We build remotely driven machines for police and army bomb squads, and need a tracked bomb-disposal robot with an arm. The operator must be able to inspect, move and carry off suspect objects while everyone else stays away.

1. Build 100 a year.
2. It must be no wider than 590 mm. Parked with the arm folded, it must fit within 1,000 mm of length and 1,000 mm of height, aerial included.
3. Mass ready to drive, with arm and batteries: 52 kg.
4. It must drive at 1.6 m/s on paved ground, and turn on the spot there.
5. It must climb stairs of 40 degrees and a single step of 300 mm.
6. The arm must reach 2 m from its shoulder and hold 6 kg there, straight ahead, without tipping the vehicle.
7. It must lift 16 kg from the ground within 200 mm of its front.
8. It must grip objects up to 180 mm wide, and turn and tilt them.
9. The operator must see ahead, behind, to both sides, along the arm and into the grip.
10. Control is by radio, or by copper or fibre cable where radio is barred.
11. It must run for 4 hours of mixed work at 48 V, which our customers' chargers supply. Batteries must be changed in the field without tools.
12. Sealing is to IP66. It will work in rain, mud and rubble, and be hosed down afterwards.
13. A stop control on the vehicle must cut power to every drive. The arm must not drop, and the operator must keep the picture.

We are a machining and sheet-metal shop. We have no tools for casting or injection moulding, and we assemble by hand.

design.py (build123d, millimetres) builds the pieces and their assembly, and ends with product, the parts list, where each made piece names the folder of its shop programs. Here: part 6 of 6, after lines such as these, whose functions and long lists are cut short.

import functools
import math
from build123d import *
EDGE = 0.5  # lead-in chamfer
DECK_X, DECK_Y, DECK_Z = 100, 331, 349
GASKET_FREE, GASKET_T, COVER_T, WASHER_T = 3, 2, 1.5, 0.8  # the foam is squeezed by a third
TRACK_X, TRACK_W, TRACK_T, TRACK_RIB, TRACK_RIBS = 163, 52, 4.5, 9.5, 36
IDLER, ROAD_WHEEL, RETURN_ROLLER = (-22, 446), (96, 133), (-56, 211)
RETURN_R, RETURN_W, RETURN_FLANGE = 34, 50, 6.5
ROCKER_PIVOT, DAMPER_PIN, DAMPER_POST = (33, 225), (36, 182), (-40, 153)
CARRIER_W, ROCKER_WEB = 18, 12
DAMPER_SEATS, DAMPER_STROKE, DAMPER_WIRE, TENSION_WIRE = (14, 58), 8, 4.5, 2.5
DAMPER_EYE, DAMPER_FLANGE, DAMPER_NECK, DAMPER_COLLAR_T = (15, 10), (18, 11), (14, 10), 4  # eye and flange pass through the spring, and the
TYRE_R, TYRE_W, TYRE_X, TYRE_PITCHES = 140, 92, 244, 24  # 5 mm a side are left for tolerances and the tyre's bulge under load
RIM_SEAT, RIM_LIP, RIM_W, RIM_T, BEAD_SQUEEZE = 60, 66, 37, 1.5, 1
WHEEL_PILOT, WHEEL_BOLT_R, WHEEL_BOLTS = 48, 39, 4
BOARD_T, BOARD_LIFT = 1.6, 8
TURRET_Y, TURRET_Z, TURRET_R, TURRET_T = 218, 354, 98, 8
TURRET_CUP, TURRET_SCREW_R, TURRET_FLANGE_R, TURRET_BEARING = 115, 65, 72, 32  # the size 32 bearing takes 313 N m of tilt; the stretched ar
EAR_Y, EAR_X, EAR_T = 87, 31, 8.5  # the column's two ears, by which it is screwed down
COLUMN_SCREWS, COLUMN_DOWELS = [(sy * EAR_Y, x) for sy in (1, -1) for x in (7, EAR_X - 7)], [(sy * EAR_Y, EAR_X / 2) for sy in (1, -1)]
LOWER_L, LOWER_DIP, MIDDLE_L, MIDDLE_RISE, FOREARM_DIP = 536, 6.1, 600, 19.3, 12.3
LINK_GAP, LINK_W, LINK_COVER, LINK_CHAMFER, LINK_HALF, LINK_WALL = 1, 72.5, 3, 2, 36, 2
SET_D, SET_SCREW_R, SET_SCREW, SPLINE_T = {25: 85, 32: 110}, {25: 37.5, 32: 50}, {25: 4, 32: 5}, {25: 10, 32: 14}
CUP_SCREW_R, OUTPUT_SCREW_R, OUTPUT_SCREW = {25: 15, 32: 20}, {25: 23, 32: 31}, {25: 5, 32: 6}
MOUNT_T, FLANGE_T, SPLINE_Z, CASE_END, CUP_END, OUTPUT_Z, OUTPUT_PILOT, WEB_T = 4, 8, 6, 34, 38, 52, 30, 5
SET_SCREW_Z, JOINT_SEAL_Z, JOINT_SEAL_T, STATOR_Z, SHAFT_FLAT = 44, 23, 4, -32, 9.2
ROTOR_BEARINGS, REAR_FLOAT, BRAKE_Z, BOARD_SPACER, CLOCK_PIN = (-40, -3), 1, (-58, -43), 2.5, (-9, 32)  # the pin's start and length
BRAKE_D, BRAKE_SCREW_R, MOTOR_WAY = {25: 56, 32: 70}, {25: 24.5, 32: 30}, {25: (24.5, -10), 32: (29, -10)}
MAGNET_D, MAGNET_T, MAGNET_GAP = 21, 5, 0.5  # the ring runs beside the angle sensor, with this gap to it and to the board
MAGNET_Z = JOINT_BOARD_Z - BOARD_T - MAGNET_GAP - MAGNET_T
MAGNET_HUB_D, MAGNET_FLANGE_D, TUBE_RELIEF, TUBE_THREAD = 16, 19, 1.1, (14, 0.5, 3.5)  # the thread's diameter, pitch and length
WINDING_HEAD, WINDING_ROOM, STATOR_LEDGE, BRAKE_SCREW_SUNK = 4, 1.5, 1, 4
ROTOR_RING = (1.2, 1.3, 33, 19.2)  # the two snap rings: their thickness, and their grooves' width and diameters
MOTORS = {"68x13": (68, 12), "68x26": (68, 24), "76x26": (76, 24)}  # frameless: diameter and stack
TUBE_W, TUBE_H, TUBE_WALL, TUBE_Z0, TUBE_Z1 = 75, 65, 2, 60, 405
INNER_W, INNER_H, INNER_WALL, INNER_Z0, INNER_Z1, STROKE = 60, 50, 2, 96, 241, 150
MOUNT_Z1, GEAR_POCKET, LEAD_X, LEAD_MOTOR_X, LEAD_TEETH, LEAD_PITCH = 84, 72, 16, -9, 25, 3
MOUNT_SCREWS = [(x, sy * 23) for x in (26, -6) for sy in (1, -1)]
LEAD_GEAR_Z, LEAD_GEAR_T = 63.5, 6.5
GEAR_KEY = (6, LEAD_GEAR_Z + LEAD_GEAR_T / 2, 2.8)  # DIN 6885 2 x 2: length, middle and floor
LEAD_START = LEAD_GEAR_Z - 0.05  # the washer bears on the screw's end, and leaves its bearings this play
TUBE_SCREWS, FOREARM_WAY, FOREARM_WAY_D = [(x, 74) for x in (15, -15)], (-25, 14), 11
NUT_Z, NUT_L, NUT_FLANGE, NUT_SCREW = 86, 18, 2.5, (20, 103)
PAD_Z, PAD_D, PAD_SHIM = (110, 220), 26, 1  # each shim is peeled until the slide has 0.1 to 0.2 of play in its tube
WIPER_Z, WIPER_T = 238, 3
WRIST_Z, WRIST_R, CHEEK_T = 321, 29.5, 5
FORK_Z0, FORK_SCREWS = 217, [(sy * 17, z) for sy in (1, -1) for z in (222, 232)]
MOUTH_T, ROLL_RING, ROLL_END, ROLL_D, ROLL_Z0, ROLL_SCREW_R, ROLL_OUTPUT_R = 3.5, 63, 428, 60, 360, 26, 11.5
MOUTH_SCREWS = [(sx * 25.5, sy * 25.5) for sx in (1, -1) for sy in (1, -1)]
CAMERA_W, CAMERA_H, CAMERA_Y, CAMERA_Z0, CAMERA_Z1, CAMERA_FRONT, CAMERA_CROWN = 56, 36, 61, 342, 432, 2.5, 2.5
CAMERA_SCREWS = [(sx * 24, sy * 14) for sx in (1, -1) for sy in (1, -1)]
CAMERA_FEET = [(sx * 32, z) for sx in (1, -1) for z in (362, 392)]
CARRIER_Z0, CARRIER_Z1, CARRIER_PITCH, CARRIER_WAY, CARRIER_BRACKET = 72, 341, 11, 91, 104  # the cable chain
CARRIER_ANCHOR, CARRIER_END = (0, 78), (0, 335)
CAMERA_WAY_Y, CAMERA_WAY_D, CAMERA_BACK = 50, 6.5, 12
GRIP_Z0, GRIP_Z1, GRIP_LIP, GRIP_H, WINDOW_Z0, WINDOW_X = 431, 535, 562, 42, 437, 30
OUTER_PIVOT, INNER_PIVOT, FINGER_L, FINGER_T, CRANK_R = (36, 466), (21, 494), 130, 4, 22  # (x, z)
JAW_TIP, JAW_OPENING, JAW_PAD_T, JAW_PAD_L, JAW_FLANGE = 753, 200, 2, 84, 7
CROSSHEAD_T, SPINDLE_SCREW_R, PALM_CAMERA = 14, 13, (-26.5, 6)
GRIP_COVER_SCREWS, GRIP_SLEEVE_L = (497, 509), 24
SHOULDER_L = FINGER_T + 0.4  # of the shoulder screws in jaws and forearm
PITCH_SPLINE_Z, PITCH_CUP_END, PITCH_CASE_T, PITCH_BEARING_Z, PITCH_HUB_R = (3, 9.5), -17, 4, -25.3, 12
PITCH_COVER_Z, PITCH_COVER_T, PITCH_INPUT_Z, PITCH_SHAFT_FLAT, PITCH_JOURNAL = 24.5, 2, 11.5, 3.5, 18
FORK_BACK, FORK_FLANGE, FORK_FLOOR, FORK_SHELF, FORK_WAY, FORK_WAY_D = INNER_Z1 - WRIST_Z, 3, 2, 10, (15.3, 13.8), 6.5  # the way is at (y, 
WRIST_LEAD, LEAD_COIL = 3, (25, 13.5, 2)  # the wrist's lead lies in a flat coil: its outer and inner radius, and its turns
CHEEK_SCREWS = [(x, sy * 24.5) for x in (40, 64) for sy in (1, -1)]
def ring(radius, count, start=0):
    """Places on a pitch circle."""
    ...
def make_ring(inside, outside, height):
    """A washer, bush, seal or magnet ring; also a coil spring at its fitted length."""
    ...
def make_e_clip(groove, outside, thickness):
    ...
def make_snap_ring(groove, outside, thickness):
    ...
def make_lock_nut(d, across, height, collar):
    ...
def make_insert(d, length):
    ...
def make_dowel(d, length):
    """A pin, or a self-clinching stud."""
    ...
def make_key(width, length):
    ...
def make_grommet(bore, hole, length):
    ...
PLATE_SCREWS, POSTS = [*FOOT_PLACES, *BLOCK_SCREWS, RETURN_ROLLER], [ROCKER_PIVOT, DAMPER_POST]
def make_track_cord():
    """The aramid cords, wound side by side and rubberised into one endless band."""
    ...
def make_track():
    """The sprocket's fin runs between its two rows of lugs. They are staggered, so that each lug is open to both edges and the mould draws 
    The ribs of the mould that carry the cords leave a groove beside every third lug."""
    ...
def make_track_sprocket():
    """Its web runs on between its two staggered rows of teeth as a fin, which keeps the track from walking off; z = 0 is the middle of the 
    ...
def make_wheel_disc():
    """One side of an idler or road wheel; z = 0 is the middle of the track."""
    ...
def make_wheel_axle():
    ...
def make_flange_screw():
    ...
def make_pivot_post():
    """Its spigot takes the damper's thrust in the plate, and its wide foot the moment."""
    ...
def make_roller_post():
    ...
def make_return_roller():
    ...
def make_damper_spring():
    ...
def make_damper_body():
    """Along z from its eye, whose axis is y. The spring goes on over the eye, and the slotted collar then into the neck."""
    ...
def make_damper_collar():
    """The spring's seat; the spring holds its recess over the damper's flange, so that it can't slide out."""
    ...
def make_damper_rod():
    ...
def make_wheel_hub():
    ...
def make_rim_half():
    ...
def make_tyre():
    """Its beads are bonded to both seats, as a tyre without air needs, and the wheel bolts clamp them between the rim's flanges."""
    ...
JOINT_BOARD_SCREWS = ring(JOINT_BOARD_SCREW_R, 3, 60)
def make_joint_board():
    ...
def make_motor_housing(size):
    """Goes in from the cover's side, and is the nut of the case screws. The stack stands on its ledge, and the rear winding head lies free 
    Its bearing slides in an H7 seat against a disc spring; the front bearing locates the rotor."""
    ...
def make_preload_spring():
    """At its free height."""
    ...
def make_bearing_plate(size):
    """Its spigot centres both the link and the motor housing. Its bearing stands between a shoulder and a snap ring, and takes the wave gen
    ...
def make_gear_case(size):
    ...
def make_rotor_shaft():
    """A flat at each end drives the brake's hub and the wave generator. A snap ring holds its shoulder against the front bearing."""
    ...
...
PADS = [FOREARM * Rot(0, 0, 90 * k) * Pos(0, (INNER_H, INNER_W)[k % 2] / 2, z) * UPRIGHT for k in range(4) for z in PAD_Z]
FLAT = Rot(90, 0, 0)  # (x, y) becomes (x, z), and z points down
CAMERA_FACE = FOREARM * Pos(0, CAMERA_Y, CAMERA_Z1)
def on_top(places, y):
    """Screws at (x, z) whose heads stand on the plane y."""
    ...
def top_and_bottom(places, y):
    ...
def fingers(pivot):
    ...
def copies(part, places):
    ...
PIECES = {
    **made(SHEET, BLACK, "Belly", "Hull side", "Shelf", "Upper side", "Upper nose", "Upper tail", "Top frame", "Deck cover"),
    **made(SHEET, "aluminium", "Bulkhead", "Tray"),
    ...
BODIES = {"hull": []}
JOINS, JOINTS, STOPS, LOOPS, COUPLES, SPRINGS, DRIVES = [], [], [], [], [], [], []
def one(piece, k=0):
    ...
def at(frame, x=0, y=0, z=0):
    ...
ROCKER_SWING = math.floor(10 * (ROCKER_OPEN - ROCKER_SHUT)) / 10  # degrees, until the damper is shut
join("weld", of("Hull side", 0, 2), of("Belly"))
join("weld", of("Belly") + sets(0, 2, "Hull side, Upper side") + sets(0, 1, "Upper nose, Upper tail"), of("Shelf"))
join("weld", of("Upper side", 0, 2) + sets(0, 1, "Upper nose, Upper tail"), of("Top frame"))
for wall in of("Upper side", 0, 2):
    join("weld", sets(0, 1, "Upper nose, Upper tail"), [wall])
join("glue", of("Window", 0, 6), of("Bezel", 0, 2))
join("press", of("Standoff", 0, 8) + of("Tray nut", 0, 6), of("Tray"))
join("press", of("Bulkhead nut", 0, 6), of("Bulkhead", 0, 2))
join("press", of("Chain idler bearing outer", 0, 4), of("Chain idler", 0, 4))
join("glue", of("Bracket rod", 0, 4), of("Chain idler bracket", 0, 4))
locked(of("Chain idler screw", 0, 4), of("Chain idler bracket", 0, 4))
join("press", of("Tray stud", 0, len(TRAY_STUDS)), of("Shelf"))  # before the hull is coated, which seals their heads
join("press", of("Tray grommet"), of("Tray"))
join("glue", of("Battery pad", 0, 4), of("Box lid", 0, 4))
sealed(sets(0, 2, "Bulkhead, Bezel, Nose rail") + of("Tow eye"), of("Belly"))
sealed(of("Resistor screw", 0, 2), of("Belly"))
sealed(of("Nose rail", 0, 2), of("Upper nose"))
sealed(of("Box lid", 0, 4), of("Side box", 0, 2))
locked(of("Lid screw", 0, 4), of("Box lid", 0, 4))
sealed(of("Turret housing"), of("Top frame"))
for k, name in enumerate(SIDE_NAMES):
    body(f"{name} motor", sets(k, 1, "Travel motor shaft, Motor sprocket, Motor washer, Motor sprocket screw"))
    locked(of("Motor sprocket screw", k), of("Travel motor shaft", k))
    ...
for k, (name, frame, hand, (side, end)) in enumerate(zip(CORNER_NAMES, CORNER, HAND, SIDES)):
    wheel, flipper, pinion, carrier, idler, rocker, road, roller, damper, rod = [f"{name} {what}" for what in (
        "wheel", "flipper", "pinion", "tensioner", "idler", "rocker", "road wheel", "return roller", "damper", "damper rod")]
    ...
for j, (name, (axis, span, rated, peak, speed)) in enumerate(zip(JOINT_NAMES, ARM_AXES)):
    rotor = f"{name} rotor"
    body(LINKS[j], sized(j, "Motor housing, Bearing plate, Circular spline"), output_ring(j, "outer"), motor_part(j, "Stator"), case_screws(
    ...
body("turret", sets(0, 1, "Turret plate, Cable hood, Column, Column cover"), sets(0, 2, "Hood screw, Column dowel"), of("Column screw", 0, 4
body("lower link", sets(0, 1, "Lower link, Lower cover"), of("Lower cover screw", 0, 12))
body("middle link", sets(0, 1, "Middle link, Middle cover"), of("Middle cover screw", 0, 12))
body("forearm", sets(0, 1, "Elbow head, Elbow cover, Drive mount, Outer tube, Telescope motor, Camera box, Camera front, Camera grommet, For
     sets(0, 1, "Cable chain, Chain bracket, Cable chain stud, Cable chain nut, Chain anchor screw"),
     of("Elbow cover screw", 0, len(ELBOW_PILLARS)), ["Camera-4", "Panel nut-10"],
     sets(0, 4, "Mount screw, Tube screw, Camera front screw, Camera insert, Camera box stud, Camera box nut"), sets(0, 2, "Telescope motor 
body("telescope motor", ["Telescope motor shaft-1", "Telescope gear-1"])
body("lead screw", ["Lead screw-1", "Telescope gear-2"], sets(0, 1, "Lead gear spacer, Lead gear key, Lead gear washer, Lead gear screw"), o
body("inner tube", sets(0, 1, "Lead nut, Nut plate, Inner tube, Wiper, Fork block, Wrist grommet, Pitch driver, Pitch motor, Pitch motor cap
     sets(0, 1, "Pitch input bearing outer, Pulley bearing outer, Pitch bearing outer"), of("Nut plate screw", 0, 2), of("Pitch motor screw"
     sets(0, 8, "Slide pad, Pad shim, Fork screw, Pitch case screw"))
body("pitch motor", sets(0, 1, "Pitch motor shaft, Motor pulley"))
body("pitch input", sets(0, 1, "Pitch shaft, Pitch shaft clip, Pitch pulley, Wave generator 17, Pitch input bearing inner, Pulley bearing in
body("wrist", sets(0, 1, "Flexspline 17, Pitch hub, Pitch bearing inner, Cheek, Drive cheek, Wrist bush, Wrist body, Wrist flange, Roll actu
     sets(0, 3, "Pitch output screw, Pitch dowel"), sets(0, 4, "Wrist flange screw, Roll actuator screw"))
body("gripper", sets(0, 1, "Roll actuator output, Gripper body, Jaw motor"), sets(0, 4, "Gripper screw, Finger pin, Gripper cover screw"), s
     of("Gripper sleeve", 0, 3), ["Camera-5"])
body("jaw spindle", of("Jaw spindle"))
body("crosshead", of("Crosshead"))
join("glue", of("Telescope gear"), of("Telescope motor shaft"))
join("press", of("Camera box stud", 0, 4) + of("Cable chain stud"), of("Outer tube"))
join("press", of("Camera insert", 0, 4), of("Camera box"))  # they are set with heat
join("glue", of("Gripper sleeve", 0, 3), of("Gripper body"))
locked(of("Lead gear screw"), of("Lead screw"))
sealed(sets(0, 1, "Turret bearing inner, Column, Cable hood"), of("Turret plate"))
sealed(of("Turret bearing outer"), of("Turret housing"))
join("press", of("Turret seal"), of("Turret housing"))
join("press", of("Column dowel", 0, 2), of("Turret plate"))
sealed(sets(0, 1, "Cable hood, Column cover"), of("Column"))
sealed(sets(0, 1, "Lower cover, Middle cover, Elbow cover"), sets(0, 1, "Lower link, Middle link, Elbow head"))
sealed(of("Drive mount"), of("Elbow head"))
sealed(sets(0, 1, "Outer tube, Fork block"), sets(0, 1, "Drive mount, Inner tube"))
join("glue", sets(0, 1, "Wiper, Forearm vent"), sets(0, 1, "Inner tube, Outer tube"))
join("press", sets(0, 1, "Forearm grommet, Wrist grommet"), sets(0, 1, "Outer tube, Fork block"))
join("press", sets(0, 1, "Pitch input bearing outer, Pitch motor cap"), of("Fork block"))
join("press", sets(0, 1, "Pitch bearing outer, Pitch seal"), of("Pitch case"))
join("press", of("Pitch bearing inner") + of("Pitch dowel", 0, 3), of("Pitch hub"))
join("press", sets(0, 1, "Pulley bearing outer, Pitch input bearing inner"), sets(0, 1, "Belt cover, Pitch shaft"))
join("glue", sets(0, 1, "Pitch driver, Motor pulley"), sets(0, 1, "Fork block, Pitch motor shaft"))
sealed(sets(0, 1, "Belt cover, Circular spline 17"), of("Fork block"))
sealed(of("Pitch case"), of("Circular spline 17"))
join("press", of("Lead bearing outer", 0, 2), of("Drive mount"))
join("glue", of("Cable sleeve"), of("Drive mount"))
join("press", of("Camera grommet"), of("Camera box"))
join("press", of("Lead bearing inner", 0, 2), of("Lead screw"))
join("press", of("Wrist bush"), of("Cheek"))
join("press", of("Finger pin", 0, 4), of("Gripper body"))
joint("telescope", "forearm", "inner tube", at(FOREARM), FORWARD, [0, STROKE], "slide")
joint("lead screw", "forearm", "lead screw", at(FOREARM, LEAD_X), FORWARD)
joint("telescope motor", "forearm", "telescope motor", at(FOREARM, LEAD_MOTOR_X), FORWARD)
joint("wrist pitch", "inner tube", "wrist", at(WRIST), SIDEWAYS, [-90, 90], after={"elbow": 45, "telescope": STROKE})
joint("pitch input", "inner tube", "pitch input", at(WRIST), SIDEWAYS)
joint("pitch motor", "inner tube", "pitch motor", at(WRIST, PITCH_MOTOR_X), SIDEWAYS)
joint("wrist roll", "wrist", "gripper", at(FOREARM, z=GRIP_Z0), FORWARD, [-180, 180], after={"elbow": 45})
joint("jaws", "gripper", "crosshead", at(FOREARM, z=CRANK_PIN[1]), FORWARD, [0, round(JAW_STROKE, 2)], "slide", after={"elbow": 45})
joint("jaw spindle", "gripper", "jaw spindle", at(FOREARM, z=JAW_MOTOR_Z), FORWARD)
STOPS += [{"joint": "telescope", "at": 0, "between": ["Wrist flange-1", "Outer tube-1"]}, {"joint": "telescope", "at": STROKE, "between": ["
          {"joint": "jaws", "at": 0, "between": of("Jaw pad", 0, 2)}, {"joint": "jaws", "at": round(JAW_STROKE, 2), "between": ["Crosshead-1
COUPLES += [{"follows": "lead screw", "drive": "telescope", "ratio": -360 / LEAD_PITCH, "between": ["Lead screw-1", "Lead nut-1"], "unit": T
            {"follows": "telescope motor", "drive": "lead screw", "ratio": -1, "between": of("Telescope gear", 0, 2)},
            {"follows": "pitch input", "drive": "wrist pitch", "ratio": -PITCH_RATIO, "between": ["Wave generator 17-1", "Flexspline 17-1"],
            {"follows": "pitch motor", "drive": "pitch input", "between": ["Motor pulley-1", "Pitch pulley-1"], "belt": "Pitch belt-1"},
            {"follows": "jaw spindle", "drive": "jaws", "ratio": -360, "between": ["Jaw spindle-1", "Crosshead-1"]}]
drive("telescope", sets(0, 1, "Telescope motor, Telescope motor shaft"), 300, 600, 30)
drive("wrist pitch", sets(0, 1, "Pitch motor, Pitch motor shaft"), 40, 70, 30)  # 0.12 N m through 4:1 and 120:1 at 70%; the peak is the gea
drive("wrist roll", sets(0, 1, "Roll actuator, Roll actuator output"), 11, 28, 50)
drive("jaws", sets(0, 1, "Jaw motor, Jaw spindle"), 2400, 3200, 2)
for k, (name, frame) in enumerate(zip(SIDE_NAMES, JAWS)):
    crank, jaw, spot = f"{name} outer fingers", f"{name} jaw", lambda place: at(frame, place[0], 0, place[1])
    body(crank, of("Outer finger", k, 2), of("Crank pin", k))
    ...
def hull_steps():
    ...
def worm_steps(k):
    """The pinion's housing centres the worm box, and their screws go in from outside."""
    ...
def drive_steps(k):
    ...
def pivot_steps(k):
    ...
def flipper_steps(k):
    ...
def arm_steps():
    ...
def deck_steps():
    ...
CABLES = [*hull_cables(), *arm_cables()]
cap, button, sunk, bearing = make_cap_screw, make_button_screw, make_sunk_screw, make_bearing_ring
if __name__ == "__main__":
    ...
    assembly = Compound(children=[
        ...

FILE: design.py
        *copies(make_ring(10, 12, CARRIER_W), corners([ROCKER_PIVOT], TRACK_X - CARRIER_W / 2)),  # Rocker bush
        *copies(make_pivot_post(), corners(POSTS)),  # Pivot post
        *copies(make_damper_body(), DAMPERS),  # Damper
        *copies(make_damper_rod(), DAMPERS),  # Damper rod
        *copies(make_damper_collar(), DAMPERS),  # Damper collar
        *copies(make_ring(10.1, 14, (CARRIER_W - DAMPER_EYE[1]) / 2), each(corners([DAMPER_POST], TRACK_X), *both(Pos(0, 0, DAMPER_EYE[1] / 2 + 0.1)))),  # Damper spacer
        *copies(make_damper_spring(), each(DAMPERS, Pos(0, 0, DAMPER_SEATS[0]))),  # Damper spring
        *copies(make_dowel(6, 26), corners([DAMPER_PIN], TRACK_X - 13)),  # Damper pin
        *copies(make_wheel_axle(), WHEELS),  # Wheel axle
        *copies(bearing("6900", True), each(WHEELS, *both(Pos(0, 0, CARRIER_W / 2 - 6)))),  # Wheel bearing outer
        *copies(bearing("6900", False), each(WHEELS, *both(Pos(0, 0, CARRIER_W / 2 - 6)))),  # Wheel bearing inner
        *copies(make_wheel_disc(), each(WHEELS, *both(SAME))),  # Wheel disc
        *copies(make_flange_screw(), each(WHEELS[::2], Pos(0, 0, TRACK_W / 2 - 1))),  # Idler cap
        *copies(make_flange_screw(), each(WHEELS[::2], OVER * Pos(0, 0, TRACK_W / 2 - 1)) + each(WHEELS[1::2], *both(Pos(0, 0, TRACK_W / 2 - 1)))),  # Wheel cap
        *copies(make_flange_screw(), corners(POSTS, TRACK_X + CARRIER_W / 2 + 0.2)),  # Post cap
        *copies(make_roller_post(), corners([RETURN_ROLLER])),  # Roller post
        *copies(make_return_roller(), corners([RETURN_ROLLER], TRACK_X)),  # Return roller
        *copies(bearing("6800", True), each(corners([RETURN_ROLLER], TRACK_X), *both(Pos(0, 0, RETURN_W / 2 - 6)))),  # Roller bearing outer
        *copies(bearing("6800", False), each(corners([RETURN_ROLLER], TRACK_X), *both(Pos(0, 0, RETURN_W / 2 - 6)))),  # Roller bearing inner
        *copies(make_flange_screw(), corners([RETURN_ROLLER], TRACK_X + RETURN_W / 2 - 0.8)),  # Roller cap
        *copies(make_track_sprocket(), handed(z=TRACK_X)),  # Track sprocket
        *copies(make_track(), handed(z=TRACK_X)),  # Track
        *copies(make_track_cord(), handed(z=TRACK_X)),  # Track cord

        *copies(make_wheel_hub(), CORNER),  # Wheel hub
        *copies(make_rim_half(), each(corners(AXIS, TYRE_X), *both(SAME))),  # Rim half
        *copies(make_tyre(), corners(AXIS, TYRE_X)),  # Tyre
        *copies(button(6, 10), corners(ring(WHEEL_BOLT_R, WHEEL_BOLTS, 45), TYRE_X + RIM_T)),  # Wheel bolt

        *copies(make_motor_housing(25), HOLDS_25),  # Motor housing 25
        *copies(make_motor_housing(32), HOLDS_32),  # Motor housing 32
        *copies(make_bearing_plate(25), HOLDS_25),  # Bearing plate 25
        *copies(make_bearing_plate(32), HOLDS_32),  # Bearing plate 32
        *copies(make_gear_case(25), HOLDS_25[1:]),  # Gear case 25
        *copies(make_gear_case(32), HOLDS_32),  # Gear case 32
        *copies(make_stator(*MOTORS["68x13"]), MOTOR_PLACES["68x13"]),  # Stator 68x13
        *copies(make_rotor(*MOTORS["68x13"]), each(MOTOR_PLACES["68x13"], Pos(0, 0, STATOR_Z))),  # Rotor 68x13
        *copies(make_stator(*MOTORS["68x26"]), MOTOR_PLACES["68x26"]),  # Stator 68x26
        *copies(make_rotor(*MOTORS["68x26"]), each(MOTOR_PLACES["68x26"], Pos(0, 0, STATOR_Z))),  # Rotor 68x26
        *copies(make_stator(*MOTORS["76x26"]), MOTOR_PLACES["76x26"]),  # Stator 76x26
        *copies(make_rotor(*MOTORS["76x26"]), each(MOTOR_PLACES["76x26"], Pos(0, 0, STATOR_Z))),  # Rotor 76x26
        *copies(make_circular_spline(25), HOLDS_25),  # Circular spline 25
        *copies(make_circular_spline(32), HOLDS_32),  # Circular spline 32
        *copies(make_wave_generator(25), HOLDS_25),  # Wave generator 25
        *copies(make_wave_generator(32), HOLDS_32),  # Wave generator 32
        *copies(make_flexspline(25), TURNS_25),  # Flexspline 25
        *copies(make_flexspline(32), TURNS_32),  # Flexspline 32
        *copies(make_output_outer_ring(25), HOLDS_25[1:]),  # Output bearing outer 25
        *copies(make_output_outer_ring(32), HOLDS_32),  # Output bearing outer 32
        *copies(make_output_inner_ring(25, 25), TURNS_25[1:]),  # Output bearing inner 25
        *copies(make_output_inner_ring(32, 32), TURNS_32),  # Output bearing inner 32
        HOLDS[0] * make_output_outer_ring(TURRET_BEARING),  # Turret bearing outer-1
        TURRET * make_output_inner_ring(TURRET_BEARING, 25),  # Turret bearing inner-1
        *copies(cap(5, 20), each(HOLDS[:1], *spots(ring(SET_SCREW_R[TURRET_BEARING], 8, 22.5), SET_SCREW_Z))),  # Turret bearing screw
        *copies(cap(4, 30), each(HOLDS[:1], *spots(ring(SET_SCREW_R[25], 8, 22.5), SPLINE_Z + SPLINE_T[25]))),  # Turret case screw
        *copies(make_dowel(3, CLOCK_PIN[1]), [frame * Pos(SET_SCREW_R[size], 0, CLOCK_PIN[0]) for frame, size in zip(HOLDS, JOINT_SIZES)]),  # Clock pin
        *copies(cap(4, 55), each(HOLDS_25[1:], *spots(ring(SET_SCREW_R[25], 8, 22.5), SET_SCREW_Z))),  # Case screw 25
        *copies(cap(5, 55), each(HOLDS_32, *spots(ring(SET_SCREW_R[32], 8, 22.5), SET_SCREW_Z))),  # Case screw 32
        *copies(cap(6, 12), each(TURNS_25, *spots(ring(CUP_SCREW_R[25], 8), CUP_END - 4, OVER))),  # Cup screw 25
        *copies(cap(8, 12), each(TURNS_32, *spots(ring(CUP_SCREW_R[32], 8), CUP_END - 4, OVER))),  # Cup screw 32
        *copies(sunk(6, 16), each(TURNS[:1], *spots(ring(OUTPUT_SCREW_R[TURRET_BEARING], 8, 22.5), OUTPUT_Z + TURRET_T))),  # Turret plate screw
        *copies(cap(5, 14), each(TURNS_25[1:], *spots(ring(OUTPUT_SCREW_R[25], 8, 22.5), OUTPUT_Z + WEB_T))),  # Output screw 25
        *copies(cap(6, 14), each(TURNS_32, *spots(ring(OUTPUT_SCREW_R[32], 8, 22.5), OUTPUT_Z + WEB_T))),  # Output screw 32
        *copies(make_ring(0.98 * SET_D[25], SET_D[25] + 8, JOINT_SEAL_T), each(HOLDS_25[1:], Pos(0, 0, JOINT_SEAL_Z))),  # Joint seal 25
        *copies(make_ring(0.98 * SET_D[32], SET_D[32] + 8, JOINT_SEAL_T), each(HOLDS_32, Pos(0, 0, JOINT_SEAL_Z))),  # Joint seal 32
        *copies(make_rotor_shaft(), HOLDS),  # Rotor shaft
        *copies(bearing("6804", True), each(HOLDS, *[Pos(0, 0, z) for z in ROTOR_BEARINGS])),  # Rotor bearing outer
        *copies(bearing("6804", False), each(HOLDS, *[Pos(0, 0, z) for z in ROTOR_BEARINGS])),  # Rotor bearing inner
        *copies(make_snap_ring(ROTOR_RING[2] - 4, ROTOR_RING[2], ROTOR_RING[0]), each(HOLDS, Pos(0, 0, ROTOR_BEARINGS[1] - ROTOR_RING[0]))),  # Rotor bearing ring
        *copies(make_snap_ring(ROTOR_RING[3], ROTOR_RING[3] + 3.5, ROTOR_RING[0]), each(HOLDS, Pos(0, 0, ROTOR_BEARINGS[1] + 7))),  # Rotor shaft ring
        *copies(make_cable_tube(), TURNS),  # Cable tube
        *copies(make_preload_spring(), each(HOLDS, Pos(0, 0, ROTOR_BEARINGS[0] - REAR_FLOAT))),  # Preload spring
        *copies(make_brake(25), HOLDS_25),  # Brake
        *copies(make_brake_hub(), HOLDS_25),  # Brake hub
        *copies(make_brake(32), HOLDS_32),  # Shoulder brake
        *copies(make_brake_hub(), HOLDS_32),  # Shoulder brake hub
        *copies(cap(3, 16), [frame * spot for frame, size in zip(HOLDS, JOINT_SIZES) for spot in spots(ring(BRAKE_SCREW_R[size], 3), BRAKE_Z[0] + BRAKE_SCREW_SUNK, OVER)]),  # Brake screw
        *copies(make_magnet_hub(), TURNS),  # Magnet hub
        *copies(make_ring(MAGNET_HUB_D, MAGNET_D, MAGNET_T), each(TURNS, Pos(0, 0, MAGNET_Z))),  # Output magnet ring
        *copies(make_joint_board(), JOINT_BOARDS),  # Joint board
        *copies(make_ring(2.7, 5, BOARD_SPACER), each(JOINT_BOARDS, *spots(JOINT_BOARD_SCREWS, -BOARD_SPACER))),  # Joint board spacer
        *copies(cap(2.5, 8), each(JOINT_BOARDS, *spots(JOINT_BOARD_SCREWS, BOARD_T))),  # Joint board screw

        Pos(0, TURRET_Y) * make_turret_housing(),  # Turret housing-1
        Pos(0, TURRET_Y, DECK_Z) * make_turret_seal(),  # Turret seal-1
        *copies(sunk(5, 10), each([Pos(0, TURRET_Y)], *spots(TURRET_SCREWS, TURRET_Z - 0.5))),  # Turret screw
        Pos(0, TURRET_Y, TURRET_Z) * make_turret_plate(),  # Turret plate-1
        Pos(0, TURRET_Y, TURRET_Z + TURRET_T) * make_cable_hood(),  # Cable hood-1
        *copies(button(3, 8), each([Pos(0, TURRET_Y)], *spots(HOOD_SCREWS, TURRET_Z + TURRET_T + 3))),  # Hood screw
        COLUMN * make_column(),  # Column-1
        *copies(cap(6, 16), each([COLUMN], *on_top(COLUMN_SCREWS, COLUMN_BASE + EAR_T))),  # Column screw
        *copies(make_dowel(4, 12), each([COLUMN], *on_top(COLUMN_DOWELS, COLUMN_BASE - 6))),  # Column dowel
        COLUMN * Pos(0, 0, LINK_W) * make_column_cover(),  # Column cover-1
        LOWER * make_lower_link(),  # Lower link-1
        LOWER * Pos(0, 0, LINK_W) * make_lower_cover(),  # Lower cover-1
        UPPER * make_middle_link(),  # Middle link-1
        UPPER * Pos(0, 0, LINK_W) * make_middle_cover(),  # Middle cover-1
        HEAD * make_elbow_head(),  # Elbow head-1
        HEAD * Pos(0, 0, LINK_W) * make_elbow_cover(),  # Elbow cover-1
        *copies(sunk(3, 8), each([COLUMN], *spots(COLUMN_PILLARS, LINK_W + LINK_COVER))),  # Column cover screw
        *copies(sunk(3, 8), each([LOWER], *spots(link_pillars(32, LOWER_L), LINK_W + LINK_COVER))),  # Lower cover screw
        *copies(sunk(3, 8), each([UPPER], *spots(link_pillars(25, MIDDLE_L), LINK_W + LINK_COVER))),  # Middle cover screw
        *copies(sunk(3, 8), each([HEAD], *spots(ELBOW_PILLARS, LINK_W + LINK_COVER))),  # Elbow cover screw

        FOREARM * make_drive_mount(),  # Drive mount-1
        *copies(cap(5, 30), each([FOREARM], *spots(MOUNT_SCREWS, MOUNT_Z1 - 2))),  # Mount screw
        FOREARM * make_outer_tube(),  # Outer tube-1
        *copies(make_shoulder_screw(), each([FOREARM], *top_and_bottom(TUBE_SCREWS, TUBE_H / 2 - SHOULDER_L))),  # Tube screw
        FOREARM * Pos(0, -TUBE_H / 2, CARRIER_WAY) * FLAT * make_membrane(),  # Forearm vent-1
        FOREARM * Pos(0, TUBE_H / 2, CARRIER_WAY) * FLAT * make_grommet(3, 9, 3),  # Forearm grommet-1
        FOREARM * Pos(LEAD_MOTOR_X, 0) * make_lead_motor(),  # Telescope motor-1
        FOREARM * Pos(LEAD_MOTOR_X, 0) * make_lead_motor_shaft(),  # Telescope motor shaft-1
        *copies(button(3, 16), each([FOREARM], *spots([(LEAD_MOTOR_X, way * 10.5) for way in (1, -1)], GEAR_POCKET, OVER))),  # Telescope motor screw
        *copies(make_telescope_gear(), each([FOREARM], Pos(LEAD_MOTOR_X, 0, LEAD_GEAR_Z), Pos(LEAD_X, 0, LEAD_GEAR_Z))),  # Telescope gear
        FOREARM * Pos(LEAD_X, 0, LEAD_GEAR_Z + LEAD_GEAR_T) * make_ring(8, 10.5, 2),  # Lead gear spacer-1
        FOREARM * Pos(LEAD_X, GEAR_KEY[2], GEAR_KEY[1]) * make_key(2, GEAR_KEY[0]),  # Lead gear key-1
        FOREARM * Pos(LEAD_X, 0, LEAD_START - WASHER_T) * make_ring(3.2, 9, WASHER_T),  # Lead gear washer-1
        FOREARM * Pos(LEAD_X, 0, LEAD_START - WASHER_T) * OVER * button(3, 6),  # Lead gear screw-1
        FOREARM * Pos(LEAD_X, 0) * make_lead_screw(),  # Lead screw-1
        FOREARM * Pos(LEAD_X, 0, NUT_Z) * make_lead_nut(),  # Lead nut-1
        *copies(bearing("688", True), each([FOREARM], Pos(LEAD_X, 0, GEAR_POCKET), Pos(LEAD_X, 0, MOUNT_Z1 - 5))),  # Lead bearing outer
        *copies(bearing("688", False), each([FOREARM], Pos(LEAD_X, 0, GEAR_POCKET), Pos(LEAD_X, 0, MOUNT_Z1 - 5))),  # Lead bearing inner
        FOREARM * make_nut_plate(),  # Nut plate-1
        *copies(button(4, 8), each([FOREARM], *top_and_bottom([NUT_SCREW], INNER_H / 2))),  # Nut plate screw
        FOREARM * make_inner_tube(),  # Inner tube-1
        *copies(make_slide_pad(), PADS),  # Slide pad
        *copies(make_ring(10, 24, PAD_SHIM), PADS),  # Pad shim
        FOREARM * Pos(0, 0, WIPER_Z) * make_wiper(),  # Wiper-1
        WRIST * make_fork_block(),  # Fork block-1
        *copies(button(4, 8), each([WRIST], *[turn * Pos(z - WRIST_Z, y, INNER_W / 2) for turn in (SAME, Rot(180, 0, 0)) for y, z in FORK_SCREWS])),  # Fork screw
        WRIST * FLANK * Pos(*FORK_WAY, FORK_BACK + FORK_FLANGE - FORK_FLOOR) * make_grommet(WRIST_LEAD, FORK_WAY_D, FORK_FLOOR),  # Wrist grommet-1
        WRIST * make_pitch_driver(),  # Pitch driver-1
        WRIST * Pos(*PITCH_MOTOR) * make_pitch_motor(),  # Pitch motor-1
        WRIST * Pos(*PITCH_MOTOR) * make_pitch_motor_shaft(),  # Pitch motor shaft-1
        *copies(button(3, 6), each([WRIST], *spots(PITCH_MOTOR_SCREWS, FORK_SHELF))),  # Pitch motor screw
        WRIST * Pos(*PITCH_MOTOR, -CHEEK_Z - CHEEK_T) * make_bore_cap(),  # Pitch motor cap-1
        WRIST * Pos(*PITCH_MOTOR) * make_pulley(PULLEY_R[1], 4, 1.5, flange=6),  # Motor pulley-1
        WRIST * make_pulley(PULLEY_R[0], 8, PITCH_SHAFT_FLAT),  # Pitch pulley-1
        WRIST * make_pitch_belt(),  # Pitch belt-1

        WRIST * make_pitch_shaft(),  # Pitch shaft-1
        WRIST * Pos(0, 0, PITCH_SPLINE_Z[0] - 4.7) * Rot(0, 0, 90) * make_e_clip(6, 12, 0.7),  # Pitch shaft clip-1
        WRIST * Pos(0, 0, PITCH_INPUT_Z) * bearing("688", True),  # Pitch input bearing outer-1
        WRIST * Pos(0, 0, PITCH_INPUT_Z) * bearing("688", False),  # Pitch input bearing inner-1
        WRIST * Pos(0, 0, PITCH_COVER_Z - 0.5) * bearing("MR128", True),  # Pulley bearing outer-1
        WRIST * Pos(0, 0, PITCH_COVER_Z - 0.5) * bearing("MR128", False),  # Pulley bearing inner-1
        WRIST * make_belt_cover(),  # Belt cover-1
        *copies(sunk(3, 8), each([WRIST], *spots(PITCH_COVER_SCREWS, PITCH_COVER_Z + PITCH_COVER_T))),  # Belt cover screw
        WRIST * make_pitch_spline(),  # Circular spline 17-1
        WRIST * make_pitch_flexspline(),  # Flexspline 17-1
        WRIST * make_pitch_generator(),  # Wave generator 17-1
        WRIST * make_pitch_case(),  # Pitch case-1
        *copies(cap(3, 16), each([WRIST], *spots(PITCH_CASE_SCREWS, PITCH_SPLINE_Z[0] - PITCH_CASE_T, OVER))),  # Pitch case screw
        WRIST * Pos(0, 0, PITCH_BEARING_Z) * bearing("6806", True),  # Pitch bearing outer-1
        WRIST * Pos(0, 0, PITCH_BEARING_Z) * bearing("6806", False),  # Pitch bearing inner-1
        WRIST * Pos(0, 0, EDGE - CHEEK_Z) * make_ring(34.4, 42, 4),  # Pitch seal-1
        WRIST * make_pitch_hub(),  # Pitch hub-1
        *copies(cap(5, 10), each([WRIST], *spots(PITCH_CUP_SCREWS, PITCH_CUP_END + 3))),  # Pitch cup screw
        *copies(make_dowel(4, 12), each([WRIST], *spots(PITCH_HUB_DOWELS, -CHEEK_Z - CHEEK_T))),  # Pitch dowel
        CHEEKS[0] * make_cheek(),  # Cheek-1
        CHEEKS[1] * make_drive_cheek(),  # Drive cheek-1
        *copies(sunk(4, 12), each(CHEEKS, *spots(CHEEK_SCREWS, CHEEK_T))),  # Cheek screw
        CHEEKS[0] * make_ring(PITCH_JOURNAL, PITCH_JOURNAL + 2, CHEEK_T),  # Wrist bush-1
        WRIST * make_wrist_body(),  # Wrist body-1
        *copies(sunk(4, 12), each([WRIST], *spots(PITCH_HUB_SCREWS, -CHEEK_Z - CHEEK_T, OVER))),  # Pitch output screw
        FOREARM * make_wrist_flange(),  # Wrist flange-1
        *copies(sunk(3, 10), each([FOREARM], *spots(MOUTH_SCREWS, TUBE_Z1 + MOUTH_T))),  # Wrist flange screw
        FOREARM * Pos(0, 0, ROLL_END - 4) * make_roll_actuator(),  # Roll actuator-1
        FOREARM * Pos(0, 0, ROLL_END - 4) * make_roll_output(),  # Roll actuator output-1
        *copies(sunk(3, 10), each([FOREARM], *spots(ring(ROLL_SCREW_R, 4, 45), ROLL_END))),  # Roll actuator screw
        FOREARM * make_camera_box(),  # Camera box-1
        CAMERA_FACE * make_camera_front(),  # Camera front-1
        *copies(cap(2.5, 8), each([CAMERA_FACE], *spots(CAMERA_SCREWS, CAMERA_FRONT))),  # Camera front screw
        *copies(make_insert(2.5, 5), each([CAMERA_FACE], *spots(CAMERA_SCREWS))),  # Camera insert
        *copies(make_dowel(3, 10), each([FOREARM], *on_top(CAMERA_FEET, TUBE_H / 2 - TUBE_WALL))),  # Camera box stud
        *copies(make_lock_nut(3, 5.5, 2.4, 4), each([FOREARM], *on_top(CAMERA_FEET, TUBE_H / 2 + 3.5))),  # Camera box nut
        FOREARM * Pos(0, TUBE_H / 2) * make_cable_chain(),  # Cable chain-1
        FOREARM * Pos(0, TUBE_H / 2) * make_chain_bracket(),  # Chain bracket-1
        *copies(make_dowel(3, 8), each([FOREARM], *on_top([CARRIER_END], TUBE_H / 2 - TUBE_WALL))),  # Cable chain stud
        *copies(make_lock_nut(3, 5.5, 2.4, 4), each([FOREARM], *on_top([CARRIER_END], TUBE_H / 2 + 2))),  # Cable chain nut
        *copies(button(3, 10), each([FOREARM], *on_top([CARRIER_ANCHOR], TUBE_H / 2 + 2))),  # Chain anchor screw
        FOREARM * Pos(0, CAMERA_WAY_Y, CAMERA_Z0) * make_grommet(2.5, CAMERA_WAY_D, CAMERA_BACK),  # Camera grommet-1
        FOREARM * Pos(*FOREARM_WAY, TUBE_Z0 - 4) * make_ring(FOREARM_WAY_D - 2, FOREARM_WAY_D - 0.1, MOUNT_Z1 - TUBE_Z0 + 4),  # Cable sleeve-1

        FOREARM * make_gripper_body(),  # Gripper body-1
        *copies(cap(4, 12), each([FOREARM], *spots(ROLL_OUTPUT_SCREWS, WINDOW_Z0))),  # Gripper screw
        *copies(make_ring(3.5, 4.9, GRIP_SLEEVE_L), each([FOREARM], *spots(GRIP_WAYS, WINDOW_Z1), Pos(*GRIP_WAYS[0], GRIP_Z1 - GRIP_SLEEVE_L))),  # Gripper sleeve
        FOREARM * make_jaw_motor(),  # Jaw motor-1
        FOREARM * Pos(0, 0, CRANK_PIN[1] - CROSSHEAD_T / 2) * make_dowel(10, JAW_MOTOR_Z + 15 - CRANK_PIN[1] + CROSSHEAD_T / 2),  # Jaw spindle-1
        *copies(button(3, 10), each([FOREARM], *spots(ring(SPINDLE_SCREW_R, 2, 90), WINDOW_Z1, OVER))),  # Jaw motor screw
        FOREARM * Pos(0, 0, CRANK_PIN[1]) * make_crosshead(),  # Crosshead-1
        *copies(make_dowel(6, 55), each([FOREARM], *on_top(GRIP_PINS, -27.5))),  # Finger pin
        *copies(make_dowel(6, 50), each(JAWS, *on_top([CRANK_PIN], -25))),  # Crank pin
        *copies(make_outer_finger(), fingers(OUTER_PIVOT)),  # Outer finger
        *copies(make_inner_finger(), fingers(INNER_PIVOT)),  # Inner finger
        *copies(make_gripper_cover(), each(JAWS, Pos(0, -GRIP_COVER_Y) * FLAT)),  # Gripper cover
        *copies(button(3, 6), each(JAWS, *[Pos(0, -GRIP_COVER_Y - 2, z) * FLAT for z in GRIP_COVER_SCREWS])),  # Gripper cover screw
        *copies(make_jaw(), JAWS),  # Jaw
        *copies(make_jaw_pad(), each(JAWS, FLANK)),  # Jaw pad
        *copies(make_shoulder_screw(), each(JAWS, *top_and_bottom(JAW_PIVOTS, GRIP_H / 2))),  # Jaw screw
    ])

    all_four = lambda what, degrees: {f"{name} {what}": degrees for name in CORNER_NAMES}
    product = {
        "name": "Tracked EOD robot with arm",
        "yearly": 100,
        "pieces": PIECES,
        "bodies": BODIES,
        "joins": JOINS,
        "joints": JOINTS,
        "stops": STOPS,
        "loops": LOOPS,
        "couples": COUPLES,
        "springs": SPRINGS,
        "rolls": {"along": [0, -1, 0], "wheels": [[f"{name} wheel", one("Tyre", k)] for k, name in enumerate(CORNER_NAMES)]},
        "drives": DRIVES,
        # The controller reads every joint, and keeps the centre of gravity 40 mm inside the tyres' line: turned fully to the side, that is about 1800 mm of reach empty, and 1000 with 6 kg.
        # It frees the wrist's pitch only while the telescope is out.
        # Until both front flippers are down, it keeps elbow and grip within 850 mm ahead of the shoulder; while either is further out, it keeps both flippers down.
        "tools": [{"on": "Gripper body-1", "at": at(FOREARM, z=JAW_TIP - JAW_PAD_L / 2), "payload_kg": 6}],  # at full reach, straight ahead, on lowered front flippers; 16 kg with the telescope in and the forearm hanging
        "tolerances": {"together": [["Drive cheek", "Pitch hub"], ["Outer tube", "Drive mount"]]},  # the holes of the dowels and of the screws' shoulders are reamed through both pieces, which stay a marked pair
        "cables": CABLES,
        "order": [*hull_steps(), *[step for k in range(4) for step in worm_steps(k)], *drive_steps(0), *drive_steps(1), *[step for k in range(4) for step in pivot_steps(k)], *deck_steps(), *arm_steps(),
                  *[step for k in range(4) for step in flipper_steps(k)]],
        "show": [
            {"move": {"roll": 300, **all_four("flipper", 81)}, "seconds": 1.2},
            {"move": all_four("rocker", ROCKER_SWING), "seconds": 0.2},
            {"move": {"shoulder": 30, "middle": 75, "elbow": 80, **all_four("rocker", 0)}, "seconds": 1.2},
            {"move": {"turret": 25, "shoulder": 45, "middle": 135, "elbow": 115, "telescope": STROKE, "jaws": round(JAW_STROKE, 2)}, "seconds": 1.4},
            {"move": {"wrist pitch": 25, "wrist roll": 90}, "seconds": 0.7},
            {"move": {"jaws": 6}, "seconds": 0.5},
            {"move": {"turret": -20, "shoulder": 70, "middle": 120, "wrist pitch": 0}, "seconds": 1.3},
        ],
        "spec": {"size": [580, None, None], "grams": 37000 + 15000, "volts": 48, "ip": 66, "run_hours": 4},
    }
